Pattern makers, boat builders and plastics trimmers cut large wooden, foam and moulded pieces that a three-axis router can't reach round. They need a six-axis robotic milling arm with a rotary table that turns the work in front of it. It is sold through dealers, whose fitters set it up with a fork truck and service it on site with common tools. It is a middle-priced machine: cost matters, though not before accuracy and a long life. About 100 a year are wanted.

It works indoors, in wood and foam dust with some splashed coolant, on long shifts. It must hold its position when the power fails.

The maker has a general machine shop with lathes, milling machines, saws, sheet-metal work, welding, painting and assembly. Outside firms supply castings, forgings, mouldings, gears, heat treatment, plating, electronics and standard drives.

| Target | Value |
|---|---|
| Payload at the tool flange | 150 kg |
| Reach, first axis to wrist centre | 2,700 mm |
| Tool flange | ISO 9409-1-125-6-M10 |
| Milling | 5 kW and 20,000 rpm, sides up to 200 mm deep |
| Swing of the arm | ±160° |
| Axis speed | 90°/s for the arm, 150°/s for the wrist |
| Repeatability | 0.1 mm |
| Work on the table | 700 mm across, turning endlessly, its support 500 mm high at most |
| Fixed foot of the arm | 1,200 × 1,500 mm |
| Mass with table | 2,500 kg at most |
| Supply | 380 V, 50 Hz, 10 kW on average |
| Dust and splash | IP54 |
| Floor | C25 concrete, 350 mm thick |
| Safety | ISO 10218-1 |

The designer's answer:

**1. What the load does at full reach**

I take the tool's centre 300 mm in front of the flange. The masses are estimates: wrist 95 kg, forearm with motors 200, link 210, column 390. With the arm level and straight:

- A2 (shoulder): (150·2.86 + 95·2.35 + 200·1.35 + 210·0.6)·9.81 = 10.3 kN m.
- A3 (elbow): (150·1.61 + 95·1.1 + 200·0.1)·9.81 = 3.6 kN m.
- A4 and A5: 150·9.81·0.51 = 0.75 kN m.
- Tilt on A1's bearing, with A2 350 in front of A1 and the column's centre about 150: (1,048 + 655·0.35 + 390·0.15)·9.81 = 13.1 kN m.

**2. Shoulder height and foot**

The spindle sits square to the flange, so the wrist centre works 510 above the cutter's tip. Over 200 mm of work on a platter at 430, that is 1,140 above the floor. A 510 riser puts the shoulder at 1,260, close to that level, where the arm reaches furthest.

A concrete plinth 1,060 square would weigh about 1,375 kg and break the mass limit. A welded S235 tube, 800 × 12, does the job. An emergency stop tilts the foot with an estimated 49 kN m: 49/5.77 = 8.5 MPa in the tube. A corner anchor pulls at most 49/1.30 = 38 kN of its 60.

**3. A link beside the forearm**

Link lengths of 1,250 and 1,100, with A2 350 in front of A1, give the reach. A link in the forearm's plane would block folding. I put it to one side, so that A3 folds to 155°. The price is a twisting load on the link, which is therefore a closed box.

Base, column and link are ductile iron, for stiffness. Forearm, fork and hand are A356-T6, because their mass loads every axis behind them.

**4. Carrying the shoulder's weight**

A2's motor and reducer hold 36 · 201 · 0.8 = 5.8 kN m, and the arm needs 10.3. A larger drive would heat up just holding still, against a 10 kW supply of which the spindle takes 6. A hydraulic cylinder on nitrogen accumulators pulls an eye 163 from A2. At 172 bar on 2,830 mm² it gives 49 kN, on a lever of 158: 7.7 kN m. That leaves 2.6. With the arm folded the cylinder outweighs it, by an estimated 3.8 at most. With the link upright the pull passes almost through A2, as it should.

**5. Drives**

All axes have bought cycloidal reducers and servo motors with brakes that hold without power.

| Axis | Need, kN m | Rated | Peak |
|---|---|---|---|
| A1 | inertia and cutting force | 5.8 | 17.4 |
| A2 | 3.8 at most after balancing | 5.8 | 17.4 |
| A3 | 3.6 | 4.9 | 12.3 |
| A4 | 0.75 | 1.2 | 3.1 |
| A5 | 0.75 | 1.0 | 2.5 |
| A6 | 0.6 with the load 0.4 m off axis | 0.6 | 1.5 |
| Table | 1.2 for 3.5 kN at 350 radius | 1.2 | 3.1 |

A1's bearing takes 15 kN m in work and 30 in an emergency stop. The static 13.1 leaves little, so the controller eases A2 and A3 at long reach.

**6. Wrist motors behind the elbow**

Three 12 kg motors at the wrist would add 36·1.1·9.81 = 390 N m to A3 and make the wrist bulky. Behind the elbow they help to balance the forearm. They drive through three shafts inside one another: tubes of 60 and 40, and a solid 20. A3's axis lies 55 above them, so its own input shaft passes clear.

Three mitre pairs of module 3 and 20 teeth, in case-hardened 16MnCr5, and two belts take A5's and A6's drive round the corners. Shims set each pair. The teeth are straight and not ground after hardening, so they will be louder than spiral ones.

**7. Spindle square to the flange**

In line, a spindle and cutter 862 long would put the tip 1,070 from the wrist centre. Square to the flange, it is 720 away. Two slit 6061 clamps hold the 120 body of a bought 6 kW, 24,000 rpm water-cooled spindle.

**8. Stops that spare the castings**

- **A1** swings past a full turn, so a fixed stop won't do. A lug throws a lever over in a socket. Peak torque gives 17.4/0.23/cos 24° = 83 kN. At 43 past the socket's lip, that is 171 MPa in a 50 square S355 bar. Under a harder blow the bar bends, and it is renewed through the shroud's door.
- **A2** squeezes polyurethane blocks against cast abutments: 17.4/0.24 = 72 kN, or 24 MPa on 60 × 50.
- **A3** has one buffer for both ends, and **A5** has two wedges.

**9. Cables and hoses**

A1's motor stands on its axis, so nothing can pass through the middle. Two 34 conduits, one for the harness and one for the spindle's supply, loop round the pedestal under the shroud. The loop's bend, of radius 105, rolls half as far as A1 turns. The harness then runs through the hollow link, and the supply along its outside. Both cross the link's plane at the one place that it never sweeps. A free hose feeds the spindle. While it is fitted, A4 and A6 keep within ±150° each, and their sum within ±180°. The flipped wrist reaches the poses that the limit on the sum bars.

**10. Rotary table**

Motor and reducer hang from a ring near the top of a 330 pipe, which keeps the 780 platter at 430. No cable crosses the joint, so it turns endlessly. Twelve M8 screws hold the drive to the ring by friction to about 4 kN m, above its 3.1 peak. Six would slip at about 2.

**Making, at 100 a year**

- Large castings: sand cast, with printed cores where the inside is intricate. That needs no costly dies. Seats are milled and holes drilled in jigs.
- Riser and table: sawn and laser-cut S235, welded. The riser's top is ground flat afterwards.
- Wrist rings, neck and flanges: turned.
- Long wrist shafts: sawn, ground, keyseats milled; the outer one's seats and grooves are turned.
- Guards and utility box: DC01 sheet, spun, rolled or bent.
- Bought: motors, reducers, counterbalance cylinder, spindle, bearings, seals, belts, connectors, buffers.

**Assembly and service**

1. Anchor the floor plate and bolt on the riser.
2. Fit stop, cable trough and fixed shroud half to the base. Join A1's reducer to column and base, and set them on the riser.
3. Lay the conduits and close the shroud's door.
4. Add A1's motor, connector housing, A2's drive and the link.
5. Pin the counterbalance in without pressure.
6. Fit the forearm with A3's reducer.
7. Build the wrist outward, from shafts to tool flange.
8. Fit the rear motors. Lead their belts on through two covered windows, which also serve for measuring their tension.
9. Add spindle and box, and level the table on its pads. Fill the oil rooms, charge the counterbalance, and zero each axis with a gauge pin.

Fork pockets are bolted to the column through keyholes 32 across, on washers of 40. The washers can't pass the keyholes, so a loosened bolt doesn't let a pocket drop off.

**Check against the brief**

| Target | Verdict |
|---|---|
| 150 kg | to be tested; standing still, drives and A1's bearing hold it by the sums above, A6 only with the load within 0.4 m of its axis; the castings and the other reducers' bearings need a proof load. The tilt of an emergency stop, 49 kN m at the foot, must be worked out at A1's bearing, which takes 30 |
| Reach | met, 2,701 |
| Tool flange | met: six M10 and a 10 dowel on a 125 circle, 80 recess |
| 5 kW, 20,000 rpm | met with short cutters, 2.4 N m · 2,094 rad/s = 5.0 kW; missed with the long one, held to 8,000 rpm and 2 kW because it would whirl |
| 200 deep | met in length, 220 of flute; but 2.4/0.008 = 300 N at its tip would bend the long cutter over 2 mm, so lighter cuts must be worked out or the cutter made thicker |
| Swing | met, ±185° |
| Speed | to be tested; geared for 100 and 170°/s, but at full speed the motors' power leaves A1 and A2 about 40% of rated torque. At 90°/s it gives 5.4 · 0.8/1.57 = 2.8 kN m, under the 3.8 and 3.6 that A2 and A3 can need: their short-time torque must be worked out, or larger motors fitted |
| Repeatability | to be tested |
| Table | met: 780 across, 430 high, endless |
| Foot | met, 1,060 × about 1,350 |
| Mass | met by estimate, 1,985 kg; the castings may bring it to 2,165 |
| Supply | 380 V met; average power to be tested |
| IP54, ISO 10218-1 | to be tested |
| Floor | met, anchors 250 deep |
| Price | not costed |
| Holding without power | not shown: A2's brake needs 3.8/201 = 19 N m, and the brakes' torque has yet to be specified |
| Long life | not shown; the hours of reducers, bearings and belts have to be calculated |
| Fork truck, common tools | pockets drawn, their strength not yet calculated; an oil pump and a gauge probe must be supplied too |

A question for the buyer before release: are 8,000 rpm and at most 2 kW, less where the cutter would bend too far, enough on sides 200 deep? If not, the spindle must give way to a larger and dearer one for a thicker long cutter, whose whirling speed must be proved to lie well above 20,000. The model still has the 6 kW spindle.

Besides the long cutter's speed, power and stiffness, two needs are still missed, and I don't accept either:
- The table stands on its pads by its own 190 kg, and the 3.5 kN that its drive is sized for could shift or tip it: at the top of work 200 high that is 3.5 · 0.63 = 2.2 kN m, against the 190 · 9.81 · 0.288 = 0.54 that its weight holds. Before release it must be anchored to the floor. How its plate is levelled and held down has to be worked out; the model has no anchors for it.
- The table's work load isn't rated, and the model states none. Before release it must be worked out from what the reducer's bearings carry, with the work off centre and the cutter pushing at its top.

Weak spots that stay open:
- After a full-speed blow on a stop, its parts are renewed and the castings inspected. On A2 it gives about 250 kN, for which lug and abutment have yet to be calculated.
- A4 and A6 have no hard stops. Only the controller's monitored limits keep the spindle's hose from being wound up. Either these are proved to act when a fault occurs, or stops are added.



design.py (build123d, millimetres) builds the pieces and their assembly, and ends with product, the parts list, where each made piece names the folder of its shop programs. Its other words: bodies: what moves as one, the first standing still; joins: how the copies of a body hold; joints: a tree, each at 0 in the pose drawn; stops: copies that meet at the end of a range; loops: pins that close a linkage; couples: gears, screws, belts and cables; followers: pushed along until they touch; springs: their two ends; cables: drawn only; order: each copy with the way it comes from, and how far; show: about six seconds of the product at work; stands: false if it is held, hung or bolted down; mounted: what a wall, door or bench holds; pushed: stays until it is moved on; yearly: how many are made in a year; spec: the ratings, loads, sizes and flows of such a product; drives: what moves each axis; tools: tool points with their payload. Part 1 of 6:

FILE: design.py
"""Six-axis milling arm (150 kg class, 2700 reach) on a riser, with a spindle and a rotary table."""

import math
from bisect import bisect
from collections import namedtuple
from contextlib import contextmanager
from itertools import accumulate

from build123d import *


# ---------------------------------------------------------------- kinds of feature

PX, NX, PY, NY, PZ, NZ = (1, 0, 0), (-1, 0, 0), (0, 1, 0), (0, -1, 0), (0, 0, 1), (0, 0, -1)
PITCH = {3: 0.5, 4: 0.7, 5: 0.8, 6: 1, 8: 1.25, 10: 1.5, 12: 1.75, 16: 2, 20: 2.5, 24: 3}
CLEAR = {3: 3.4, 4: 4.5, 5: 5.5, 6: 6.6, 8: 9, 10: 11, 12: 13.5, 16: 17.5, 20: 22, 24: 26}
STOCK = 3  # on cast faces that are machined
EDGE_BREAK = 0.3  # on the open edges of plates and of the castings' milled faces
SLIP = 0.06  # comes off a pilot that slides into its bore
TIGHT = 0.012  # goes onto a shaft that carries a bearing, k6
PUSH = 0.03  # goes onto the bore of a keyed or pinned hub, which is pushed onto such a shaft by hand
GRIP = 0.02  # comes off a hole that holds a dowel or a key
SNUG = 0.005  # comes off a bearing's seat, K6; a C3 bearing keeps about 0.007 of its play

Holes = namedtuple("Holes", "at out d depth kind pitch", defaults=(0,))  # mouths, and the way they look
Seat = namedtuple("Seat", "at out d height lead", defaults=(0,))  # round floors, clear for height above; lead: chamfer at the mouth


def turned(r, angle, centre=(0, 0)):
    return centre[0] + r * math.cos(math.radians(angle)), centre[1] + r * math.sin(math.radians(angle))


def circle_of(count, d, first=0, centre=(0, 0)):
    return tuple(turned(d / 2, first + k * 360 / count, centre) for k in range(count))


def three_groups(d, angles, first):
    return tuple(turned(d / 2, first + group + a) for group in (0, 120, 240) for a in angles)


def grid(xs, ys):
    return tuple((x, y) for x in xs for y in ys)


def moved(points, centre):
    return tuple((x + centre[0], y + centre[1]) for x, y in points)


def at_x(x, *points):
    return [(x, y, z) for y, z in points or [(0, 0)]]


def at_y(y, *points):
    return [(x, y, z) for x, z in points or [(0, 0)]]


def at_z(z, *points):
    return [(x, y, z) for x, y in points or [(0, 0)]]


def plain(at, out, d, depth):
    return Holes(at, out, d, depth, "through")


def tapped(at, out, m, depth, kind="blind tap", pitch=0):
    return Holes(at, out, m, depth, kind, pitch or PITCH[m])


def plug_ports(at, out, depth):
    return tapped(at, out, 10, depth, "tap", 1)  # DIN 908 M10x1


def gauge_tap(at, out, depth):
    return tapped(at, out, 8, depth, "tap")


def notch(at, out):
    return Holes(at, out, 6, 0.5, "blind")  # the drill's cone takes a gauge's pin


def on_round(d, angle, *zs):
    return [(*turned(d / 2, angle), z) for z in zs], (*turned(1, angle), 0)


def on_wall(wall, *points):
    return [tuple(wall.from_local_coords(p)) for p in points], tuple(wall.z_dir)


# ---------------------------------------------------------------- axes

BASE_Z = 510  # top of the riser
SHOULDER_AT = (350, 750)  # A2, from A1 and the base's underside
LINK_LENGTH = 1250
ELBOW_OFFSET = 55
FOREARM_LENGTH = 1100
FLANGE_X = 210
POSE = {"A1": 0, "A2": -37, "A3": 123, "A4": 6, "A5": -85, "A6": 0}
RANGE = {"A1": (-185, 185), "A2": (-146, 0), "A3": (-119, 155), "A4": (-350, 350), "A5": (-125, 125), "A6": (-350, 350)}
TOOL_RANGE = {"A4": (-150, 150), "A6": (-150, 150)}  # the controller's monitored limits while the spindle's hose is fitted
TOOL_WINDING = 180  # and A4 + A6 stays within this, each way; no tool pose is lost, as the flipped wrist (A4 and A6 less 180, A5 reversed) reaches it
SPEED = {"A1": 110, "A2": 110, "A3": 100, "A4": 170, "A5": 170, "A6": 238, "table": 90}
PAYLOAD_KG = 150
# Screws are 12.9 at the reducers and 10.9 elsewhere, all set with medium threadlocker.
# A1 has a trailing stop, and A2, A3 and A5 have buffers, just past their range.
# Each axis is zeroed in POSE: a probe on its gauge cartridge pushes the pin across the joint, into a notch of the next link
GAUGE_PINS, GAUGE_GAP, GAUGE_SPOT = {"Gauge cartridge": 23, "Shoulder gauge": 90, "Elbow gauge": 70}, 2.5, 22
GAUGE_SPAN = GAUGE_PINS["Gauge cartridge"] + GAUGE_GAP
GAUGE_BAR_W, GAUGE_BAR_T, GAUGE_BAR_SCREWS = 20, 8, ((-85, 0), (-110, 0))  # bridges A4, A6 and the table's axis
GAUGE_BAR_LIFT = GAUGE_SPAN - GAUGE_BAR_T
GAUGE_BAR_TAP = gauge_tap(at_z(GAUGE_BAR_T), PZ, GAUGE_BAR_T)
GAUGE_BAR_HOLES = plain(at_z(GAUGE_BAR_T, *GAUGE_BAR_SCREWS), PZ, CLEAR[5], GAUGE_BAR_T)

# ---------------------------------------------------------------- bought drives

Motor = namedtuple("Motor", "square flange pilot pcd m length shaft reach key kw stall peak kg")
MAIN_MOTOR = Motor(192, 16, 180, 215, 12, 285, 32, 58, 10, 5.4, 36, 108, 32)
WRIST_MOTOR = Motor(155, 12, 130, 165, 10, 200, 20, 85, 6, 2.8, 12, 37, 12)
TORQUE_PER_AMP = 1.6  # N m of both windings: 357 V of back-EMF at 3685 rpm, where the bus gives 424
MOTOR_PLUGS = (0.7, 0.88)  # power and resolver plug, as shares of the length
PLUG_HEIGHT = 26
MOTOR_CORD, GLAND_DEPTH, GLAND_W = 2, 1.6, 2.6  # O-ring round a pilot, under its flange, squeezed 20%

# A reducer's output face is z = 0. front: from there to the flange; out: the output's screws; feed: the far end of the input
Reducer = namedtuple("Reducer", "od body hub length front flange pcd count m out out_m input feed ratio rated peak kg")
MAIN_GEAR = Reducer(395, 335, 290, 170, 75, 35, 366, 16, 16, three_groups(240, (-16, 0, 16), 21) + three_groups(168, (-14, 14), 21), 20, 48, 228, 201, 7000, 17500, 102)
ELBOW_GEAR = Reducer(325, 275, 245, 130, 60, 30, 301, 16, 12, three_groups(208, (-25.5, -8.5, 8.5, 25.5), 15), 16, 32, 335, 201, 4900, 12250, 55)
ROLL_GEAR = Reducer(230, 180, 150, 95, 20, 40, 212, 20, 8, circle_of(20, 176, 9), 8, 72, 100, 125, 1225, 3060, 17)
TILT_POSTS = circle_of(12, 100, 15)  # hollow: eight pass a screw, and four the reamer for a dowel
TILT_GEAR = Reducer(190, 158, 130, 66, 52, 12, 175, 12, 8, TILT_POSTS[0::3] + TILT_POSTS[2::3], 8, 20, 93, 121, 1000, 2500, 9.5)
FLANGE_GEAR = Reducer(176, 140, 116, 62, 10, 18, 158, 12, 8, circle_of(12, 98, 15), 8, 32, 67, 81, 600, 1500, 7.5)
TABLE_GEAR = Reducer(230, 180, 150, 80, 20, 25, 212, 12, 8, circle_of(12, 116), 12, 32, 100, 161, 1225, 3060, 15)
MAIN_TILT = (15, 30)  # kN m on a main reducer's bearings, in work and in an emergency stop; the controller eases A2 and A3 at long reach to keep A1 within the first
ROLL_BORE = 76
TILT_DOWELS, TILT_SINK = TILT_POSTS[1::3], 13  # the dowels alone carry A5's peak torque, with 12.5 kN each; the screws' heads are sunk so far
GEAR_PILOT = 5  # depth of the recess that centres an output
PIN_RING = 3  # stands in from the case's bore; both main bearings bear on it
GEAR_CORD, GROOVE_DEPTH, GROOVE_W, GROOVE_AT = 3, 2.5, 4, 6  # O-ring on a case's pilot, squeezed 17%
EFFICIENCY = 0.8

Bearing = namedtuple("Bearing", "bore od width")
BEARINGS = {"6004": Bearing(20, 42, 12), "6804": Bearing(20, 32, 7), "61808": Bearing(40, 52, 7), "61810": Bearing(50, 65, 7), "61812": Bearing(60, 78, 10), "61820": Bearing(100, 125, 13)}
WASHERS = {8: Bearing(8.4, 16, 1.6), 12: Bearing(13, 24, 2.5)}  # ISO 7089
SEALS = {"Shaft seal": Bearing(ELBOW_GEAR.input, 47, 7), "Outer seal": Bearing(68, 80, 8), "Middle seal": Bearing(45, 55, 7), "Inner seal": Bearing(20, 28, 6), "Neck seal": Bearing(50, 58, 4),
         "Cartridge seal": Bearing(20, 35, 7), "Eye seal": Bearing(40, 50, 4)}

BELT_PITCH, BELT_BACK = 5, 1.2  # HTD 5M
Pulley = namedtuple("Pulley", "teeth belt length")
REAR_PULLEY, WRIST_PULLEY = Pulley(60, 25, 30), Pulley(48, 20, 25)
KEY_WIDTH, KEY_HEIGHT, KEY_LENGTH, KEY_SINK, KEY_RISE = 6, 4, 20, 2.5, 1.7  # DIN 6885-3
KEYSEAT_W = KEY_WIDTH - GRIP  # P9


def case_circle(gear, centre=(0, 0)):
    return circle_of(gear.count, gear.pcd, 180 / gear.count, centre)


def gland(pilot, face, out):
    return Seat([tuple(Vector(at) - Vector(out) * GLAND_DEPTH) for at in face], out, pilot + 2 * GLAND_W, GLAND_DEPTH + 0.4)


def motor_circle(motor, centre=(0, 0)):
    return circle_of(4, motor.pcd, 45, centre)


# ---------------------------------------------------------------- riser

PLATE_SIDE, FLOOR_T, FLOOR_EDGE, PLATE_T = 1060, 25, 2, 20
RISER_D, RISER_WALL, RISER_FLANGE_D, RISER_BORE = 800, 12, 1020, 750
RISER_TOP_T = 24  # ground flat within 0.1 after welding
RISER_TUBE_H = BASE_Z - FLOOR_T - PLATE_T - RISER_TOP_T
FOOT_BOLTS = tuple(turned(460, corner + a) for corner in (45, 135, 225, 315) for a in (-7.5, 7.5))
FOOT_PINS = circle_of(2, 920, 45)
ANCHOR_HOLES = plain(at_z(FLOOR_T, *grid((-460, 460), (-460, 460))), PZ, CLEAR[20], FLOOR_T)
PLATE_TAPS = tapped(at_z(FLOOR_T, *FOOT_BOLTS), PZ, 20, FLOOR_T, "tap")
RISER_HOLES = plain(at_z(PLATE_T, *FOOT_BOLTS), PZ, CLEAR[20], PLATE_T)
RISER_TAPS = tapped(at_z(RISER_TOP_T, *FOOT_BOLTS), PZ, 24, RISER_TOP_T, "tap")
RISER_PINS = Holes(at_z(RISER_TOP_T, *FOOT_PINS), PZ, 10 - GRIP, RISER_TOP_T, "ream")

# ---------------------------------------------------------------- base, shroud, connector housing; z from the base's underside

BASE_D, BASE_FLANGE_Z, BASE_STEP_D, BASE_GAP = 984, 55, 888, 8
SHROUD_Z, SHROUD_TOP, SHROUD_D, SHROUD_TOP_D, SHROUD_HOLE, SHROUD_SKIRT, SHROUD_T = 110, 322, 870, 748, 724, 20, 2
SPIGOT_D = SHROUD_D - 2 * SHROUD_T - 0.4
PEDESTAL_Z, PEDESTAL_T = 215, 35
PEDESTAL_TOP = PEDESTAL_Z + GEAR_PILOT
BASE_FLOOR_Z, CONE_R = 40, 278  # the pedestal is a cone on a floor 32 thick
BASE_SECTION = [(BASE_D / 2, BASE_GAP), (BASE_D / 2 - 2, 57), (BASE_STEP_D / 2, 57), (440, 112), (436, 112), (435, 128), (418, 128, 4), (413, BASE_FLOOR_Z, 10), (CONE_R, BASE_FLOOR_Z, 30), (186, 200, 30),
                (184, PEDESTAL_TOP + STOCK, 8), (62, PEDESTAL_TOP + STOCK), (60, 177), (164, 177, 14), (CONE_R - 12, BASE_GAP, 40)]
RIB_Z, RIB_ANGLES = 45, (45, 135, 225, 315)
BASE_RIB = (CONE_R - 10, 416, -10, 10)  # four carry the loop's floor
BASE_FOOT = [(410, -95), (481, -95), (487, -62), (491, 0), (487, 62), (481, 95), (410, 95)]
BASE_PILOT = Seat(at_z(PEDESTAL_Z), PZ, MAIN_GEAR.hub, GEAR_PILOT, 1)
BASE_RIM = Seat(at_z(PEDESTAL_TOP), PZ, 376, STOCK + 1)  # faced, like each rim that a reducer's case passes
BASE_UNDER = Seat(at_z(PEDESTAL_Z - PEDESTAL_T), NZ, 284, 5)
BASE_SPOTS = Seat(at_z(BASE_FLANGE_Z, *FOOT_BOLTS), PZ, 52, 60)
BASE_HOLES = plain(BASE_SPOTS.at, PZ, CLEAR[24], BASE_FLANGE_Z)
BASE_PINS = Holes(at_z(0, *FOOT_PINS), NZ, 10.2, 14, "blind")
BASE_DRAINS = plain(at_z(BASE_FLOOR_Z, *circle_of(4, 740)), PZ, 9, BASE_FLOOR_Z - BASE_GAP)
PEDESTAL_HOLES = plain(at_z(PEDESTAL_Z - PEDESTAL_T, *((x, -y) for x, y in MAIN_GEAR.out)), NZ, CLEAR[20], PEDESTAL_T)
SHROUD_SEAMS, SHROUD_SLIT = {"Shroud": 200, "Shroud door": 20}, 3  # two halves; the door comes off sideways with the column in place
SHROUD_ANGLES, SHROUD_SCREW_Z = (10, 90, 170), SHROUD_Z + 9
SHROUD_TAPS = {name: [tapped(*on_round(SPIGOT_D, seam - a, SHROUD_SCREW_Z), 6, 17, "tap") for a in SHROUD_ANGLES] for name, seam in SHROUD_SEAMS.items()}
CONDUIT_D, CONDUIT_WAY, CONDUIT_Z, CONDUIT_YS = 34, 44, 165, (-40, 40)
SLEEVE_L, SLEEVE_X, EARTH_H = 42, -447, 16
SHROUD_HOLES = [plain(*on_round(SHROUD_D, a, SHROUD_TOP - SHROUD_SCREW_Z), CLEAR[6], 4) for a in SHROUD_ANGLES]
SHROUD_BACK = Plane.YZ.rotated((0, 0, SHROUD_SEAMS["Shroud"] - 180)).offset(SHROUD_D / 2)
SHROUD_WAYS = plain(*on_wall(SHROUD_BACK, *grid(CONDUIT_YS, [SHROUD_TOP - CONDUIT_Z])), CONDUIT_WAY, 35)

# The conduits' loop rolls on a smooth, greased floor, between the shroud and a guide that keeps it off pedestal and stop
LOOP_T, LOOP_FLOOR_DS, LOOP_GUIDE_D, LOOP_GUIDE_H = 2, (574, 816), 580, 235
TWIN_PITCH, TWIN_H, LOOP_CLAMP_R, LOOP_CLAMP_ANGLE = 46, 46, 350, 270
LOOP_SCREWS, LOOP_CLAMP_AT = circle_of(4, 2 * LOOP_CLAMP_R, RIB_ANGLES[0]), turned(LOOP_CLAMP_R, LOOP_CLAMP_ANGLE)
LOOP_TAPS = tapped(at_z(RIB_Z, *LOOP_SCREWS, LOOP_CLAMP_AT), PZ, 6, 15)

# A1's trailing stop: the column's lug throws a lever over, until it lies on the lip of its socket. The drive's peak torque pushes it
# with 83 kN, 43 past the lip: 171 MPa in S355, and 27 on the pad. From about 200 kN it bends, which spares the castings; it is then
# renewed through the shroud's door, with the arm in place. Its pin is drawn by its thread, through holes in base and loop guide
TRAIL_END, TRAIL_R, TRAIL_Z, TRAIL_LEAN = RANGE["A1"][1] + 1, 230, 72, 24
LEVER_L, LEVER_W, LEVER_T, LEVER_PIN, LEVER_PIN_L, LEVER_PIN_GRIP = 236, 50, 50, 20, 100, 0.035
STOP_PAD_L, STOP_PAD_T, STOP_PAD_SCREWS = 66, 10, ((-20, 0), (20, 0))
SOCKET_TOP, SOCKET_LIP, SOCKET_W, SOCKET_R, SOCKET_BACK = 208, 40, 260, 285, 182
LEVER_FLANKS = [Plane((LEVER_L - STOP_PAD_L / 2, side * LEVER_W / 2, 0), x_dir=PX, z_dir=(0, side, 0)) for side in (1, -1)]
STOP_PAD_TAPS = [tapped(*on_wall(flank, *STOP_PAD_SCREWS), 5, 10) for flank in LEVER_FLANKS]
LEVER_EYE = Holes(at_z(LEVER_T / 2), PZ, LEVER_PIN + 0.1, LEVER_T, "ream")
LEVER_PIN_WAY = plain(at_y(BASE_STEP_D / 2, (0, TRAIL_Z)), PY, LEVER_PIN + 2, 34)
LEVER_PIN_SEAT = Holes(at_y(SOCKET_R - 1, (0, TRAIL_Z)), PY, LEVER_PIN - LEVER_PIN_GRIP, LEVER_PIN_L + 5, "ream")
LEVER_PIN_TAP = tapped(at_z(LEVER_PIN_L), PZ, 10, 18)
LOOP_GUIDE_WAY = plain(at_y(LOOP_GUIDE_D / 2 + LOOP_T, (0, TRAIL_Z - RIB_Z - LOOP_T)), PY, LEVER_PIN + 4, LOOP_T)
A1_GAUGE_R, A1_GAUGE_ANGLE, GAUGE_POST_AF, GAUGE_POST_H = 468, 152, 30, 270
A1_GAUGE_AT = turned(A1_GAUGE_R, A1_GAUGE_ANGLE)
GAUGE_POST_TAP = tapped(at_z(BASE_FLANGE_Z, A1_GAUGE_AT), PZ, 12, 24)
GAUGE_POST_DRILLING = [tapped(at_z(0), NZ, 12, 24), notch(at_z(GAUGE_POST_H), PZ)]

HOUSING_REAR, HOUSING_FRONT, HOUSING_W, HOUSING_Z, HOUSING_TOP, HOUSING_WALL, HOUSING_DRAFT = -775, -385, 260, 25, 210, 7, 1.5
HOUSING_NOSE = [(BASE_D / 2 + 3, 0), (BASE_D / 2 + 3, BASE_FLANGE_Z - 2), (448, BASE_FLANGE_Z - 2), (444, 112), (439, 132), (409, 230)]  # follows base and shroud
HOUSING_LEDGE, HOUSING_SEAM, BOARD_Z, LID_T = 67, -490, 55, 3
GASKET_T, GASKET_SET, GASKET_W = 2, 1.6, 20  # free and squeezed thickness
HOUSING_FEET = tuple(turned(467, 180 + a) for a in (-11, -4, 4, 11))
HOUSING_SOLE = Seat(at_z(BASE_FLANGE_Z), NZ, BASE_D + 12, BASE_FLANGE_Z)
HOUSING_HOLES = plain(at_z(HOUSING_LEDGE, *HOUSING_FEET), PZ, CLEAR[10], HOUSING_LEDGE - BASE_FLANGE_Z)
HOUSING_TAPS = tapped(at_z(BASE_FLANGE_Z, *HOUSING_FEET), PZ, 10, 21)
LID_SCREWS = grid((-762, -615, -470), (-119, 119))
LID_TAPS = tapped(at_z(HOUSING_TOP, *LID_SCREWS), PZ, 5, 12)
BOARD_AT, BOARD_L, BOARD_W, BOARD_T = (-620, 0), 160, 110, 1.6
BOARD_SCREWS = grid((-74, 0, 74), (-49, 49))
RESOLVER_PLUGS, DATA_PLUG, BOARD_PLUG_H = grid((-20, 18, 56), (-45, 45)), (-72, 28), 7
BOARD_TAPS = tapped(at_z(BOARD_Z, *moved(BOARD_SCREWS, BOARD_AT)), PZ, 3, 9)
LEAN = turned(1, HOUSING_DRAFT)
REAR_WALL = Plane((HOUSING_REAR, 0, HOUSING_TOP + STOCK), x_dir=NY, z_dir=(-LEAN[0], 0, -LEAN[1]))
SIDE_WALL = Plane((0, -HOUSING_W / 2, HOUSING_TOP + STOCK), x_dir=PX, z_dir=(0, -LEAN[0], -LEAN[1]))
POWER_SOCKETS = {"Power socket": (Pos(-38, -135) * Rot(0, 0, 90), 130), "Wrist socket": (Pos(75, -118), 83)}  # place and screw pitch of a 24 B and a 10 B housing
POWER_SCREWS_APART, POWER_WAYS = 32, ((-68, -135), (-8, -135), (75, -118))  # where the wires leave the modules
CUTOUT_W, CUTOUT_SHORT, CUTOUT_R, MODULE_DEPTH = 35, 18, 3.5, 16  # their panel cut-outs are 112 x 35 and 65 x 35
# Thread and key of each round socket differ, so that no plug fits another's
ROUND_SOCKETS = {"Data socket": (17, 0), "Spindle socket": (23, 0), "Valve socket": (12, 0), "Table socket": (25, 120), "Resolver socket": (15, 240)}
REAR_SOCKETS_AT, SIDE_SOCKET_AT = ((0, -70), (-70, -70)), (-685, -98)
RATING_AT, RATING_SIZE, RATING_SCREWS = (-548, -88), (56, 104), grid((-21, 21), (-45, 45))
POWER_TAPS = {name: tapped(*on_wall(REAR_WALL, *((at * Pos(*p)).position for p in grid((-POWER_SCREWS_APART / 2, POWER_SCREWS_APART / 2), (-pitch / 2, pitch / 2)))), 4, HOUSING_WALL, "tap")
              for name, (at, pitch) in POWER_SOCKETS.items()}
REAR_SOCKETS = tapped(*on_wall(REAR_WALL, *REAR_SOCKETS_AT), 20, HOUSING_WALL, "tap", 1.5)
SIDE_SOCKET = tapped(*on_wall(SIDE_WALL, SIDE_SOCKET_AT), 20, HOUSING_WALL, "tap", 1.5)
HOSE_PORTS = tapped(*on_wall(SIDE_WALL, (-720, -24), (-670, -24), (-640, -24)), 16, HOUSING_WALL, "tap", 1.5)  # air and coolant hoses pass unbroken: the housing holds no joint of theirs
HOUSING_DRAINS = tapped(at_z(HOUSING_Z, (-735, -85), (-560, -85)), NZ, 12, HOUSING_WALL, "tap", 1.5)
BASE_EARTH_AT, HOUSING_LID_EARTH, STUD_HOLE = turned(467, 172.5), (-500, 85), 4
BASE_EARTH = tapped(at_z(BASE_FLANGE_Z, BASE_EARTH_AT), PZ, 6, 12)
SIDE_PORTS = plug_ports(*on_wall(SIDE_WALL, (-675, -54), (-652, -150)), HOUSING_WALL)
HOUSING_EARTH = tapped(at_z(HOUSING_LEDGE, (-467, 0)), PZ, 6, HOUSING_LEDGE - BASE_FLANGE_Z, "tap")
RATING_TAPS = tapped(*on_wall(SIDE_WALL, *moved(RATING_SCREWS, RATING_AT)), 4, HOUSING_WALL, "tap")
HOUSING_DRILLING = [HOUSING_HOLES, LID_TAPS, BOARD_TAPS, *POWER_TAPS.values(), REAR_SOCKETS, SIDE_SOCKET, HOSE_PORTS, HOUSING_DRAINS, SIDE_PORTS, HOUSING_EARTH, RATING_TAPS,
                    plain(at_x(-410, *grid(CONDUIT_YS, [CONDUIT_Z])), PX, CONDUIT_WAY, 36),
                    plain(at_z(HOUSING_LEDGE, BASE_EARTH_AT), PZ, 20, HOUSING_LEDGE - BASE_FLANGE_Z)]
BASE_DRILLING = [BASE_HOLES, BASE_PINS, PEDESTAL_HOLES, HOUSING_TAPS, *sum(SHROUD_TAPS.values(), []), LOOP_TAPS, LEVER_PIN_WAY, LEVER_PIN_SEAT, GAUGE_POST_TAP, BASE_EARTH]

# ---------------------------------------------------------------- rotating column; z from the base's underside

IRON_WALL = 13
COLUMN_Z = PEDESTAL_Z + MAIN_GEAR.front + MAIN_GEAR.flange
DECK_Z, DRUM_D = 410, 750
MOTOR_SPAN = 235  # from a main reducer's output face to its motor
LINK_SEAT = 140  # from the arm's middle plane
A1_MOTOR_Z, A2_MOTOR_Y = PEDESTAL_Z + MOTOR_SPAN, MOTOR_SPAN - LINK_SEAT
A2_SEAT_Y = MAIN_GEAR.front + MAIN_GEAR.flange - LINK_SEAT
CHEEK_Y, MOTOR_FLOOR, WELL_D = -78, 34, 260
UPRIGHT = Plane((0, 0, 0), x_dir=PZ, z_dir=PY)
TOWER_ROWS = [(385, -185, 335, -172, 200, 2.6, 25), (470, -182, 420, -168, 195, 2.8, 25), (555, -172, 500, -160, 188, 3.2, 25), (625, -95, 548, -142, 182, 3.8, 25),
              (690, -5, 572, -118, 176, 4.5, 25), (740, 35, 581, -108, 172, 5, 25), (988, 45, 582, -105, 170, 5, 25)]
TOWER_END = (230, "z")
PIVOT_AT, BALANCER_Y, LUG_GAP, LUG_T, PIN_D = (-368, 668), -255, 170, 35, 40
LUG_OUTER, LUG_INNER = BALANCER_Y - LUG_GAP / 2 - LUG_T, BALANCER_Y + LUG_GAP / 2 + LUG_T
LUG_OUTLINE = [(-440, 424), (-478, 450, 20), (-476, 520, 60), (-402, 748, 22), (-344, 752, 22), (-248, 634, 80)]
LUG_TOE = [(-135, 520, 30), (-70, 424)]  # the outer lug runs out into the tray
LUG_BRACE = [(-165, 550, 100), (-10, 550, 30), (-10, 424)]  # the inner lug runs on into the tower, which takes the counterbalance's pull
TAIL_OUTLINE = [(-200, 335), (-300, 340, 200), (-440, 372, 90), (-488, 445), (-200, 430)]
WING_Y, WING_Z, WING_T = 385, 440, 20
TRAY_SECTION = [(-130, WING_Z), (-85, WING_Z, 80), (5, 384, 250), (125, 345, 250), (500, 345), (500, 331), (122, 331, 260), (-2, 371, 260), (-90, WING_Z - WING_T, 60), (-130, WING_Z - WING_T)]
TRAY_PLAN = [(-130, -394), (400, -394, 110), (500, -270, 110), (440, -110, 40), (300, -110), (-130, -200)]
POCKET_BOLTS = ((-336, 480), (-178, 480))
# A2's stops: a lug on the link squeezes a block buffer against an abutment of the column, so the buffer's screws carry no blow. The
# drive's peak torque gives 72 kN, or 24 MPa. The loaded arm at full speed, 3.2 kJ, squeezes it about 36 with 250 kN; the buffer is
# then renewed, and lug and abutment are inspected
STOP_ANGLE, STOP_ARC, STOP_PLAY, STOP_SEAT_Y = 254, 19, 0.7, CHEEK_Y - 2
STOP_ENDS = {-1: STOP_ANGLE - RANGE["A2"][1], 1: STOP_ANGLE - RANGE["A2"][0]}  # forward and back
BUFFER_R, BLOCK_W, BLOCK_H, BLOCK_L, BLOCK_BACK, BLOCK_CORNER = 240, 62, 54, 60, 20, 10
BLOCK_SCREWS, BLOCK_SINK = grid((-16, 16), [BLOCK_L + BLOCK_BACK / 2]), 9
ABUTMENT_AT, STOP_BED_T = BLOCK_L + BLOCK_BACK, 46
ABUTMENT_TAIL = [(36, 96, 20), (-42, 170, 10), (-62, 140)]
ABUTMENT = [(-38, ABUTMENT_AT - STOCK), (36, ABUTMENT_AT - STOCK), *ABUTMENT_TAIL]
STOP_BED = [(-62, -6), (36, -6, 8), *ABUTMENT_TAIL]
STOP_SEAT = [(x, y, BLOCK_CORNER + 1) for x, y in ((-64, -18), (BLOCK_W / 2 + 1, -18), (BLOCK_W / 2 + 1, ABUTMENT_AT), (-64, ABUTMENT_AT))]


def at_stop(end, *corners):
    """Corners (outward, along the blow), from the middle of a buffer's face, as seen on the column's cheek."""
    angle = STOP_ENDS[end] + end * (STOP_ARC / 2 + STOP_PLAY)
    return [(*turned(along, angle + end * 90, turned(BUFFER_R + out, angle, SHOULDER_AT)), *radius) for out, along, *radius in corners]


A1_SEAT = Seat(at_z(COLUMN_Z), NZ, 399, STOCK + 1)
A1_PILOT = Seat(at_z(COLUMN_Z + 24), NZ, MAIN_GEAR.body, 24, 1)
A1_MOTOR_PILOT = Seat(at_z(A1_MOTOR_Z + STOCK + 1), NZ, MAIN_MOTOR.pilot, MOTOR_FLOOR + STOCK + 1)
A1_MOTOR_SEAT = Seat(at_z(A1_MOTOR_Z), PZ, 254, STOCK + 1)
A2_SEAT = Seat(at_y(A2_SEAT_Y, SHOULDER_AT), NY, 402, STOCK + 1)
A2_PILOT = Seat(at_y(A2_SEAT_Y + 24, SHOULDER_AT), NY, MAIN_GEAR.body, 24, 1)
A2_MOTOR_PILOT = Seat(at_y(A2_MOTOR_Y + STOCK + 1, SHOULDER_AT), NY, MAIN_MOTOR.pilot, MOTOR_FLOOR + STOCK + 1)
A2_MOTOR_SEAT = Seat(at_y(A2_MOTOR_Y, SHOULDER_AT), PY, 254, STOCK + 1)
A1_GLAND, A2_GLAND = (gland(MAIN_MOTOR.pilot, seat.at, seat.out) for seat in (A1_MOTOR_SEAT, A2_MOTOR_SEAT))
A1_TAPS = tapped(at_z(COLUMN_Z, *case_circle(MAIN_GEAR)), NZ, 16, 29)
A2_TAPS = tapped(at_y(A2_SEAT_Y, *case_circle(MAIN_GEAR, SHOULDER_AT)), NY, 16, 29)
A1_MOTOR_TAPS = tapped(at_z(A1_MOTOR_Z, *motor_circle(MAIN_MOTOR)), PZ, 12, 22)
A2_MOTOR_TAPS = tapped(at_y(A2_MOTOR_Y, *motor_circle(MAIN_MOTOR, SHOULDER_AT)), PY, 12, 22)
POCKET_TAPS = [tapped(at_y(side * WING_Y, *POCKET_BOLTS), (0, side, 0), 16, 45, "tap") for side in (-1, 1)]
BUFFER_TAPS = tapped(at_y(STOP_SEAT_Y, *(p for end in STOP_ENDS for p in at_stop(end, *BLOCK_SCREWS))), NY, 8, 17)
PIVOT_BORE = Holes(at_y(LUG_OUTER, PIVOT_AT), NY, PIN_D, LUG_INNER - LUG_OUTER, "ream")
A1_OIL_PORTS = plug_ports(at_z(A1_MOTOR_Z, *circle_of(2, 218, 90)), PZ, MOTOR_FLOOR)  # filling and suction
A2_OIL_PORTS = plug_ports(at_y(A2_MOTOR_Y + STOCK, *circle_of(4, 280, 90, SHOULDER_AT)), PY, MOTOR_FLOOR + STOCK)  # filling, level and drain
COLUMN_DRAINS = plain(at_z(WING_Z, (-410, -250), (-320, -250), (-350, 290), (300, -330), (440, -270)), PZ, 9, 110)
DRUM_WAY_Z, DRUM_WAY_ANGLES, DECK_WAYS = 366, (2, 22), ((-290, 70), (60, 300))
COLUMN_EARTH = tapped(at_z(DECK_Z, (-330, -60)), PZ, 6, IRON_WALL, "tap")
DECK_RIBS, DECK_RIB_Z, HANGER_R = (55, 115, 180, 235, 305), 350, 311  # the first four ribs carry the conduits in twin clamps
LUG_RIB_ANGLE, LUG_RIB_T = DECK_RIBS[3], 24  # the rib under the counterbalance's lugs is thicker, and deepens toward the hub
LUG_RIB = [(200, COLUMN_Z + 2), (255, DECK_RIB_Z, 40), (DRUM_D / 2, DECK_RIB_Z), (DRUM_D / 2, DECK_Z), (200, DECK_Z)]
HANGER_TAPS = tapped(at_z(DECK_RIB_Z, *(turned(HANGER_R, a) for a in DECK_RIBS[:4])), NZ, 6, 17)
STOP_LUG_RS, STOP_LUG_Z, STOP_LUG_KNEE, GAUGE_EAR_Z = (TRAIL_R - LEVER_T / 2, 262), 245, 306, 332
STOP_LUG_ROOM = (-18, 18, 330, 392)  # cores the lug's root out
A1_GAUGE = gauge_tap(at_z(BASE_FLANGE_Z + GAUGE_POST_H + GAUGE_SPAN, A1_GAUGE_AT), PZ, BASE_FLANGE_Z + GAUGE_POST_H + GAUGE_SPAN - GAUGE_EAR_Z)
A2_GAUGE_R = 252
A2_NOTCH_PAD = Seat(at_y(CHEEK_Y - 2, turned(A2_GAUGE_R, STOP_ANGLE - POSE["A2"], SHOULDER_AT)), NY, 34, STOCK + 1)
COLUMN_DRILLING = [A1_TAPS, A2_TAPS, A1_MOTOR_TAPS, A2_MOTOR_TAPS, *POCKET_TAPS, BUFFER_TAPS, PIVOT_BORE, COLUMN_EARTH, plain(at_z(DECK_Z, *DECK_WAYS), PZ, CONDUIT_WAY, IRON_WALL),
                   *(plain(at_z(DRUM_WAY_Z, turned(DRUM_D / 2 + 8, a)), (*turned(1, a), 0), CONDUIT_WAY, 26) for a in DRUM_WAY_ANGLES), A1_OIL_PORTS,
                   HANGER_TAPS, A1_GAUGE, notch(A2_NOTCH_PAD.at, NY)]
CLAMP_SPAN, CLAMP_RISE, CLAMP_FOOT = 66, 24, 8
TRAY_CLAMP = (414, -301, 345)
TRAY_CLAMP_ANGLE = 45
TRAY_TAPS = tapped(at_z(TRAY_CLAMP[2], *circle_of(2, CLAMP_SPAN, TRAY_CLAMP_ANGLE + 90, TRAY_CLAMP)), PZ, 6, 14, "tap")
COLUMN_DRILLING.append(TRAY_TAPS)

POCKET_X, POCKET_L, POCKET_W, POCKET_H, POCKET_WALL, POCKET_Z = -420, 445, 160, 100, 5, 573
POCKET_PLATE = [(-398, 560), (-378, 444, 6), (22, 444, 6), (22, 615), (-398, 615)]
POCKET_PLATE_T, KEYHOLES, KEYHOLE_D, KEYHOLE_SHIFT = 10, (*POCKET_BOLTS, (-20, 480)), 32, 24
POCKET_WASHER = Bearing(17, 40, 6)  # bridges the slot, and can't pass the keyhole

# ---------------------------------------------------------------- counterbalance; x from its pivot toward the eye

CASE_REAR, CASE_FRONT, CASE_H, CASE_W, CASE_R, SHEET_T = -190, 400, 250, 140, 30, 2
# The piston would meet the head at A2 = +15 degrees, where the buffer has no length left
CYLINDER_BORE, ROD_D, PISTON_X, PISTON_L, STROKE_ENDS = 70, 36, -475, 40, (79, 349)
ACCUMULATOR_Y, ACCUMULATOR_D, ACCUMULATOR_L, MANIFOLD_X = 82, 62, 440, 360
# It is pinned on with no pressure on its oil, so that the rod moves by hand. Oil is then pumped in at the lower valve, bled at the upper
# one, and brought to 131 bar in POSE; a hose on either valve lets it down again before a pin is drawn
FILL_VALVES, MANOMETER_AT, OIL_WAY_X = ((-ACCUMULATOR_Y, 0), (ACCUMULATOR_Y, -40)), (ACCUMULATOR_Y, 0), MANIFOLD_X + 17
COVER_SCREWS, STRAP_SCREW = (*grid([-36], (-34, 34)), *grid([380], (-55, 55))), (60, 34)
STRAP_W, STRAP_LEG = 40, 95
EYE_AT, EYE_W = (-16, 162), 70  # on the link
EYE_BEARING, EYE_SHOULDER = Bearing(PIN_D, 50, 20), 4  # two, greased and sealed: 112 kN static against a pull of 49
EYE_NIPPLE = tapped(at_y(-40), NY, 6, 17, "tap")

# ---------------------------------------------------------------- link arm; x from A2 to A3, z out from the arm's middle plane

LINK_ROWS = [(-218, -232, 205, 139, 335, (3, 6), 225), (120, -260, 172, 139, 348, (3, 6), 225), (290, -250, 123, 142, 352, (3, 5), 225), (420, -231, 102, 148, 352, (3, 5), 225),
             (600, -207, 100, 152, 352, (3, 5), 225), (880, -174, 108, 164, 350, (3, 5), 225), (1090, -150, 126, 178, 344, (3.4, 5), 225), (1235, -159, 158, 181, 300, (5, 6), 225),
             (1410, -160, 160, 182, 296, (5, 6), 225)]
LINK_ENDS = dict(start=(215, "z"), end=(158, "z"))
HEAD_AT, HEAD_SEAT, HEAD_FLOOR, HEAD_FACE, FOOT_FACE = (LINK_LENGTH, 0), 220, 242, 272, 175
EAR_Z, EAR_TOP = -BALANCER_Y + EYE_W / 2, 332
EAR_OUTLINE = [(-64, 112, 47), (-64, 212, 47), (80, 206, 200), (265, 100), (265, 30), (170, 56, 30), (64, 130, 60), (13, 112, 30)]
ROD_ROOM = [(-260, 0), (-10, 92, 40), (45, 125, 40), (200, 225), (200, 300), (-260, 300)]
FOOT_ROOM = [(180, -232), (90, -232, 60), (-15, -210, 14), (-15, -178, 14), (70, -168, 100), (180, -70)]
FOOT_SCARF = [(-260, 214), (-130, 214, 60), (75, 375), (-260, 375)]
LINK_CLAMPS, LINK_PAD_Y, LINK_PAD_Z = ((400, -42), (1065, 12)), -88, 354
FOOT_PILOT = Seat(at_z(LINK_SEAT), NZ, MAIN_GEAR.hub, GEAR_PILOT, 1)
HEAD_PILOT = Seat(at_z(HEAD_SEAT, HEAD_AT), NZ, ELBOW_GEAR.hub, GEAR_PILOT, 1)
FOOT_RIM = Seat(at_z(LINK_SEAT - GEAR_PILOT), NZ, 360, STOCK + 1)
HEAD_RIM = Seat(at_z(HEAD_SEAT - GEAR_PILOT, HEAD_AT), NZ, ELBOW_GEAR.body + 6, STOCK + 1)
A3_GAUGE_R, A3_GAUGE_ANGLE, LINK_LUG_Z, LINK_EAR_Z = 190, -70, 8 - CHEEK_Y, 186
LINK_LUG = [(170, 150), (188, 140), (204, LINK_LUG_Z, 4), (275, LINK_LUG_Z, 6), (275, 168, 20), (222, 210), (170, 210)]
A2_GAUGE_SPOT = Seat(at_z(2 - CHEEK_Y + GAUGE_PINS["Shoulder gauge"] + GAUGE_GAP, turned(A2_GAUGE_R, STOP_ANGLE)), PZ, GAUGE_SPOT, 24)
A3_GAUGE_SPOT = Seat(at_z(HEAD_SEAT - ELBOW_GEAR.front - ELBOW_GEAR.flange + GAUGE_PINS["Elbow gauge"] + GAUGE_GAP, turned(A3_GAUGE_R, A3_GAUGE_ANGLE, HEAD_AT)), PZ, GAUGE_SPOT, STOCK + 1)
A2_GAUGE, A3_GAUGE = tapped(A2_GAUGE_SPOT.at, PZ, 8, 12), gauge_tap(A3_GAUGE_SPOT.at, PZ, A3_GAUGE_SPOT.at[0][2] - LINK_EAR_Z)
A2_GAUGE_WAY = plain(A2_GAUGE_SPOT.at, PZ, 6.8, A2_GAUGE_SPOT.at[0][2] - LINK_LUG_Z)
HARNESS_CLAMPS = (Pos(78, -58, 190), Pos(*turned(104, 195, HEAD_AT), HEAD_FACE + 6) * Rot(0, 0, 15))  # hold the harness still, clear of both windows' edges
LINK_EARTH = tapped(at_z(FOOT_FACE + STOCK, turned(100, 80)), PZ, 6, 12)
FOOT_SPOTS = Seat(at_z(FOOT_FACE, *MAIN_GEAR.out), PZ, 32, STOCK + 1)
HEAD_SPOTS = Seat(at_z(HEAD_FACE - 14, *moved(ELBOW_GEAR.out, HEAD_AT)), PZ, 26, 15)
EAR_SPOT = Seat(at_z(EAR_TOP - 4, EYE_AT), PZ, 68, 5)
FOOT_HOLES = plain(FOOT_SPOTS.at, PZ, CLEAR[20], FOOT_FACE - LINK_SEAT)
HEAD_HOLES = plain(HEAD_SPOTS.at, PZ, CLEAR[16], HEAD_FACE - 14 - HEAD_SEAT)
EYE_PIN_L = 140
EYE_BORE = Holes(EAR_SPOT.at, PZ, PIN_D, EYE_PIN_L + 2, "blind ream")
EYE_TAP = tapped(at_z(EAR_SPOT.at[0][2] - EYE_BORE.depth, EYE_AT), PZ, 10, 34)
LINK_DRAINS = plain(at_z(FOOT_FACE + STOCK, *circle_of(3, 64)) + at_z(HEAD_FLOOR, *circle_of(3, 80, 60, HEAD_AT)), PZ, 9, 34)
LINK_ROOM_X, RELIEF, RELIEF_DS = 135, 8, (116, 150)
HEAD_ROOM_ROW, HEAD_RIM_D = (1150, -153, 130, 180, 326, (4, 5.4), 225), 314
LINK_CLAMP_TAPS = tapped(at_z(LINK_PAD_Z, *(p for c in LINK_CLAMPS for p in circle_of(2, CLAMP_SPAN, 90, c))), PZ, 6, 10)
LINK_DRILLING = [FOOT_HOLES, HEAD_HOLES, EYE_BORE, EYE_TAP, LINK_CLAMP_TAPS, A2_GAUGE_WAY, A2_GAUGE, A3_GAUGE, LINK_EARTH,
                 *(tapped(*on_wall(Plane(at), *circle_of(2, CLAMP_SPAN, 90)), 6, 10) for at in HARNESS_CLAMPS)]

# ---------------------------------------------------------------- forearm; x along A4 from under A3, y up when level, z toward the link

ALLOY_WALL = 13
FORE_REAR, FORE_END, MOTOR_PLATE_T, MOTOR_PITCH, BULKHEAD_X = -178, 560, 20, 160, -85
FORE_ROWS = [(FORE_REAR - STOCK, -272, 258, -100, 100, 6, 0), (-120, -258, 260, -106, 106, 5, 0), (-30, -228, 256, -112, 112, 4.2, 0), (130, -182, 226, -118, 118, 3.2, 0),
             (280, -148, 152, -120, 120, 2.4, 0), (360, -134, 123, -118, 118, 2.1, 0), (450, -122, 118, -117, 117, 2, 0), (FORE_END + STOCK, -117, 117, -117, 117, 2, 0)]
ELBOW_AT = (0, ELBOW_OFFSET)
A3_SEAT_Z, A3_MOTOR_Z = HEAD_SEAT - ELBOW_GEAR.front - ELBOW_GEAR.flange, -122
BUFFER_D, BUFFER_H = 50, 36
# As the arm folds, the link meets the buffer, and then its post, before the wrist can reach the link
ELBOW_BUFFER_AT, POST_D, POST_H, FORE_CLAMP = (227, 143), 66, 72, (325, 152, 0)
RAIL_Y, RAIL_XS, RAIL_ZS, SADDLE_W = 268, (-140, 245), (-75, 75), 44
WRIST_D, WRIST_PILOT = 232, 176
A3_SEAT = Seat(at_z(A3_SEAT_Z, ELBOW_AT), PZ, 346, STOCK + 1)
A3_PILOT = Seat(at_z(A3_SEAT_Z - 20, ELBOW_AT), PZ, ELBOW_GEAR.body, 20, 1)
POST_SPIGOT, POST_DEPTH, POST_BOSS = 50, 70, 90  # the spigot takes the 4.5 kN m of A3's peak torque on the buffer
POST_SEAT = Seat(at_z(A3_SEAT_Z, ELBOW_BUFFER_AT), PZ, POST_BOSS + 8, STOCK + 1)
POST_BORE = Seat(at_z(A3_SEAT_Z - POST_DEPTH - 1, ELBOW_BUFFER_AT), PZ, POST_SPIGOT, POST_DEPTH + 1, 1)
A3_NOTCH_PAD = Seat(at_z(A3_SEAT_Z, turned(A3_GAUGE_R, A3_GAUGE_ANGLE + POSE["A3"], ELBOW_AT)), PZ, 38, STOCK + 1)
FORE_FLAT = [(110, 101), (310, 101, 400), (460, 120), (460, 140), (110, 140)]  # the flat of the near side, which runs out toward the wrist
FORE_RIB, FORE_RIB_W = [(FORE_REAR - STOCK, -276), (-120, -262, 400), (-30, -232, 800), (130, -186), (190, -160), (FORE_REAR - STOCK, -160)], 40
BELT_PAD, BELT_COVER = (FORE_REAR - 1, -97, -193, 193), (-196, -100, -188, 188)
# Over each belt's whole width, to lead it onto its motor's pulley and to measure its tension. A5's is open to the rear; there the motor
# plate's edge is its wall, and carries the cover
BELT_WINDOWS = ((-150, -114, -170, -30), (FORE_REAR - MOTOR_PLATE_T, -114, 30, 170))
BELT_COVER_SCREWS, COVER_EDGE_SCREWS = grid((-158, -107), (-178, 0, 178)), grid([FORE_REAR - MOTOR_PLATE_T / 2], (-100, 100))
BELT_COVER_TAPS = tapped(at_z(A3_MOTOR_Z, *BELT_COVER_SCREWS), NZ, 5, 12)
SEAL_SEAT = Seat(at_z(80, ELBOW_AT), PZ, SEALS["Shaft seal"].od, 8, 0.5)  # its seal keeps A3's oil out of the forearm
A3_MOTOR_SEAT = Seat(at_z(A3_MOTOR_Z, ELBOW_AT), NZ, 268, STOCK + 1)
A3_MOTOR_PILOT = Seat(at_z(A3_MOTOR_Z + 31, ELBOW_AT), NZ, MAIN_MOTOR.pilot, 31, 1)
BULKHEAD_SEAT = Seat(at_x(BULKHEAD_X + 10), NX, BEARINGS["61812"].od - SNUG, 10, 0.5)
FORE_PILOT = Seat(at_x(FORE_END - 8), PX, WRIST_PILOT, 8, 1)
PLATE_SCREWS = (*grid((-185, -80, 185), (-86, 86)), (80, 86), (16, -106))
PLATE_PINS = ((0, -86), (0, 86))
A3_TAPS = tapped(at_z(A3_SEAT_Z, *case_circle(ELBOW_GEAR, ELBOW_AT)), PZ, 12, 28)
A3_MOTOR_TAPS = tapped(at_z(A3_MOTOR_Z, *motor_circle(MAIN_MOTOR, ELBOW_AT)), NZ, 12, 22)
REAR_TAPS = tapped(at_x(FORE_REAR, *PLATE_SCREWS), NX, 8, 18)
REAR_PINS = Holes(at_x(FORE_REAR, *PLATE_PINS), NX, 10 - GRIP, 12, "blind ream")
WRIST_TAPS = tapped(at_x(FORE_END, *case_circle(ROLL_GEAR)), PX, 8, 28)
POST_TAP = tapped(POST_BORE.at, PZ, 16, 43)
RAIL_TAPS = [tapped(at_y(RAIL_Y, *grid([x], RAIL_ZS)), PY, 10, 23) for x in RAIL_XS]
HOSE_BAR_X, HOSE_BAR_SCREWS, HOSE_AT, HOSE_BAR_T = RAIL_XS[1] + SADDLE_W / 2, ((215, 45), (250, 45)), (385, 62), 8
HOSE_BAR_TAPS = tapped(at_x(HOSE_BAR_X, *HOSE_BAR_SCREWS), PX, 8, 24)

# Both conduits cross the link's plane in a twin clamp on the hose bar, behind A3's buffer: the one sector that the link never sweeps
CROSSING_AT = (179, 208)
HOSE_BAR_OUTLINE = [(184, 30, 10), (419, 30, 10), (419, 94, 10), (268, 94, 10), (224, 168, 20), (224, 226, 6), (134, 226, 6), (134, 186, 10), (184, 140, 20)]
CROSSING_TAP = tapped(at_z(HOSE_BAR_T, CROSSING_AT), PZ, 6, HOSE_BAR_T, "tap")
SADDLE_CLAMP = Location(Plane((HOSE_BAR_X, 222, -52), x_dir=NZ, z_dir=PX))
FAR_CLAMPS = [Location(Plane((x, y, A3_MOTOR_Z), x_dir=(*turned(1, angle), 0), z_dir=NZ)) for x, y, angle in ((-40, 200, 180), (150, -102, 215), (-40, -160, 180))]
FAR_CLAMP_TAPS = [tapped(*on_wall(Plane(at), *circle_of(2, CLAMP_SPAN, 90)), 6, 11) for at in (SADDLE_CLAMP, *FAR_CLAMPS)]
HOSE_GRIP_SCREWS, HOSE_GRIP_T = circle_of(2, 64, 45), 6
HOSE_GRIP_TAPS = tapped(at_z(HOSE_BAR_T, *moved(HOSE_GRIP_SCREWS, HOSE_AT)), PZ, 5, HOSE_BAR_T, "tap")
FORE_CLAMP_TAPS = tapped(at_y(FORE_CLAMP[1], *circle_of(2, CLAMP_SPAN, 0, FORE_CLAMP[::2])), PY, 6, 11)
A3_OIL_PORTS = [plug_ports(at_z(103, turned(170, a, ELBOW_AT)), (*turned(1, a), 0), 30) for a in (67.5, 90)]
FORE_EARTH = tapped(at_z(A3_MOTOR_Z, turned(114, 0, ELBOW_AT)), NZ, 6, 12)
# Tooling holes, by which the casting is bolted to its fixtures; those in A3's oil room are plugged afterwards
BULKHEAD_HOLES = plain(at_x(BULKHEAD_X, *circle_of(4, 150, 45)), NX, CLEAR[8], 20)
FORE_TOOLING = plug_ports(at_z(SEAL_SEAT.at[0][2] + SEAL_SEAT.height, *circle_of(4, 150, 45, ELBOW_AT)), PZ, ALLOY_WALL)
FORE_DRILLING = [A3_TAPS, A3_MOTOR_TAPS, REAR_TAPS, REAR_PINS, WRIST_TAPS, POST_TAP, *RAIL_TAPS, HOSE_BAR_TAPS, FORE_CLAMP_TAPS, *A3_OIL_PORTS, FORE_EARTH, BELT_COVER_TAPS,
                 *FAR_CLAMP_TAPS, FORE_TOOLING, notch(A3_NOTCH_PAD.at, PZ)]
MOTOR_YS = {"A4": -MOTOR_PITCH, "A6": 0, "A5": MOTOR_PITCH}
MOTOR_PLATE_OUTLINE = [(-270, -99, 55), (256, -99, 55), (256, 99, 55), (196, -A3_MOTOR_Z, 30), (-196, -A3_MOTOR_Z, 30), (-270, 99, 55)]
MOTOR_SHIFT = 1.5  # each way: the outer motors slide on their M8 screws, and are levered outward to tension the belts
MOTOR_PLATE_BORES = [Seat(at_z(0, (y, 0)), PZ, WRIST_MOTOR.pilot + (2 * MOTOR_SHIFT if y else 0), MOTOR_PLATE_T, 0.5) for y in MOTOR_YS.values()]
MOTOR_PLATE_HOLES = plain(at_z(MOTOR_PLATE_T, *((y, -z) for y, z in PLATE_SCREWS)), PZ, CLEAR[8], MOTOR_PLATE_T)
MOTOR_PLATE_EDGE_TAPS = tapped(at_y(-A3_MOTOR_Z, *((y, FORE_REAR - x) for x, y in COVER_EDGE_SCREWS)), PY, 5, 12)
MOTOR_PLATE_PINS = Holes(at_z(MOTOR_PLATE_T, *PLATE_PINS), PZ, 10.05, MOTOR_PLATE_T, "ream")
MOTOR_PLATE_TAPS = [tapped(at_z(MOTOR_PLATE_T, *motor_circle(WRIST_MOTOR, (y, 0))), PZ, 8 if y else WRIST_MOTOR.m, MOTOR_PLATE_T, "tap") for y in MOTOR_YS.values()]

# The three shafts inside one another
Shaft = namedtuple("Shaft", "d bore start end keys")
OUTER_SHAFT = Shaft(60, 50, -143, 680, (-123, 657))
MIDDLE_SHAFT = Shaft(40, 32, -176, 798, (-161,))
INNER_SHAFT = Shaft(20, 0, -110, 957, (-95, 866))
COUPLING_X, COUPLING_L, COUPLING_D = -145, 65, 30
COUPLING_TAP = tapped(at_y(COUPLING_D / 2, (0, INNER_SHAFT.keys[0] - COUPLING_X)), PY, 5, (COUPLING_D - INNER_SHAFT.d) / 2, "tap")
FRONT_BEARING_X = FORE_END + 6
# Every lip runs on steel of 55 HRC or more, plunge ground. On the two tubes that is a shrunk-on sleeve, so keyseats and circlip groove
# pass well under the lip, and a 20 degree cone then opens it. The 20 shafts go through their seals in a thin fitting cap
TRACK_L, TRACK_SHRINK, SEAL_LEAD, SEAL_LEADS = 20, 0.04, 20, {"Outer": 4.5, "Middle": 3.4, "Neck": 4}  # each cone's rise, on the diameter
TRACK_XS = {"Outer": FRONT_BEARING_X - 0.5 - TRACK_L, "Middle": OUTER_SHAFT.end + 4 - TRACK_L, "Inner": MIDDLE_SHAFT.end - 5}
LEAD_LS = {name: round(rise / 2 / math.tan(math.radians(SEAL_LEAD)), 1) for name, rise in SEAL_LEADS.items()}
CIRCLIP_T, CIRCLIP_ROOT, CIRCLIP_GROOVE = 2, 57, 2.15  # DIN 471 60 x 2
CIRCLIP_XS = (BULKHEAD_X - CIRCLIP_GROOVE - 0.2, FRONT_BEARING_X + BEARINGS["61812"].width + 0.2)
ADAPTER_L, WRIST_HOUSING_L, NECK_L, NECK_D = 50, 65, 30, 196
ROLL_X = FORE_END + ADAPTER_L + WRIST_HOUSING_L + ROLL_GEAR.flange + ROLL_GEAR.front
ADAPTER_PILOT = 194
ROLL_BAR = Plane((0, -NECK_D / 2 - GAUGE_BAR_LIFT, ROLL_X + NECK_L / 2 - FORE_END - ADAPTER_L), x_dir=PZ, z_dir=NY)  # on the wrist housing
ROLL_BAR_TAPS = tapped(*on_wall(ROLL_BAR, *GAUGE_BAR_SCREWS), 5, 11)
A4_NOTCH = notch(*on_round(NECK_D, 270 + POSE["A4"], NECK_L / 2))
A4_OIL_PORTS = [plug_ports(*on_round(WRIST_D, a, 14), (WRIST_D - ROLL_GEAR.body) / 2) for a in (0, 180)]

# ---------------------------------------------------------------- wrist; x from the wrist centre

# The wrist has four sealed oil rooms, each with a filling and a drain plug: A4's reducer, the fork's gears, the hand's gears and A6's
# reducer. They are half filled with gear oil CLP 150. A5's reducer is sealed for life, and the belt chambers are dry
# The mitre pairs reach 10.8 m/s. Their teeth are crowned, so that they do not bear on their ends, and polished after hardening; each
# pair is set by its shims. With a dynamic factor of 1.6 the flanks see 840 MPa at the motor's 12 N m and 1240 at the reducer's peak, of
# 1380 that the case bears. They are straight and polished, where spiral and lapped ones would run quieter
MODULE, TEETH, TOOTH_FACE, BACKLASH, CROWNING = 3, 20, 11, 0.08, 0.015  # mitre gears, apex at the origin
MESH_SHIM_T = 0.5  # chosen on fitting
GEAR_BACK, GEAR_HUB_END, PINION_SHOULDER, PINION_END, PINION_PIN = 33, 63, 70, 90, 56
APEX_A5, APEX_A6 = -260, -185
STEADY_Z = 24  # a bearing in the hollow pinion keeps the inner shaft from whirling, and takes its gear's thrust through a spacer
SPACER_L = APEX_A6 - APEX_A5 - GEAR_HUB_END + STEADY_Z
# With the forearm hanging, the middle and inner shaft rest on a retainer before the pinion's bearing and a snap ring before the steady
# one, so their gears keep their backlash; the mesh is shimmed with both shafts pulled toward the hand
RING_PLAY = 0.05
NECK_END = NECK_L + 5 + RING_PLAY
RETAINER_DS, RETAINER_T, RETAINER_SCREWS = (60, 79), 2, circle_of(4, 72, 45)
RETAINER_TAPS = tapped(at_z(NECK_END, *RETAINER_SCREWS), PZ, 3, 9)
STEADY_CLIP, STEADY_GROOVE = Bearing(28.2, 33, 1.2), 1.3  # SB 32
CARTRIDGE_D, CARTRIDGE_HEAD, CARTRIDGE_START, CARTRIDGE_SEAT, CARTRIDGE_END = 66, 100, 38, 86, 122
CARTRIDGE_SCREWS = circle_of(4, 83, 45)
CARTRIDGE_GROOVE_Z, CARTRIDGE_ROOT = 74, 63
CARTRIDGE_SPOTS = Seat(at_z(CARTRIDGE_END - 8, *CARTRIDGE_SCREWS), PZ, 11, 8)
CARTRIDGE_HOLES = plain(at_z(CARTRIDGE_END, *CARTRIDGE_SCREWS), PZ, CLEAR[6], CARTRIDGE_END - CARTRIDGE_SEAT)
PULLEY_Z = 126
BEVEL_END, BEVEL_KEY = PULLEY_Z + WRIST_PULLEY.length, PULLEY_Z + 12
GEAR_TAP = tapped(at_y(16, (0, GEAR_HUB_END - 10)), PY, 5, 6, "tap")
PINION_PINS = Holes([(28, 0, PINION_PIN)], PX, 6 - GRIP, 56, "ream")
MIDDLE_PINS = Holes([(20, 0, FOREARM_LENGTH + APEX_A5 - PINION_PIN)], PX, 6 - GRIP, 40, "ream")
OUTER_SEAT = Seat(at_z(OUTER_SHAFT.start + BEARINGS["61808"].width), NZ, BEARINGS["61808"].od - SNUG, BEARINGS["61808"].width, 0.5)
OUTER_SEAL_SEAT = Seat(at_z(OUTER_SHAFT.end - SEALS["Middle seal"].width), PZ, SEALS["Middle seal"].od, SEALS["Middle seal"].width, 0.5)

FORK_REAR, FORK_GAP, FORK_FACE, FORK_FLOOR, THROAT_X, FORK_SHOULDER, COVER_T = ROLL_X + NECK_L - FOREARM_LENGTH, 90, 154, 116, -130, -180, 8
FORK_ROWS = [(FORK_REAR - STOCK, -79, 79, -79, 79, 2, 0), (-324, -80, 80, -80, 80, 2, 0), (-290, -91, 91, -116, 116, 2.5, 0), (-245, -97, 97, -140, 140, 3.2, 0),
             (-190, -97, 97, -146, 146, 3.6, 0), (-115, -90, 90, -138, 138, 3.4, 0)]
CHEEKS = {1: ((-244, 81), (0, 97)), -1: ((-251, 72), (0, 115))}  # near and far: place and radius of each round end
CHEEK_RIM, COVER_EDGE = 18, 2
THROAT_YS, THROAT_RELIEF, THROAT_RELIEF_W = (45, 31), 19, 110  # half widths at the shoulder and at the tip; the tip is narrower where the hand comes near
FORK_JAW = [(THROAT_X, THROAT_YS[1], 12), (FORK_SHOULDER, THROAT_YS[0]), (FORK_SHOULDER, 77), (FORK_SHOULDER - 53, 130), (130, 130)]
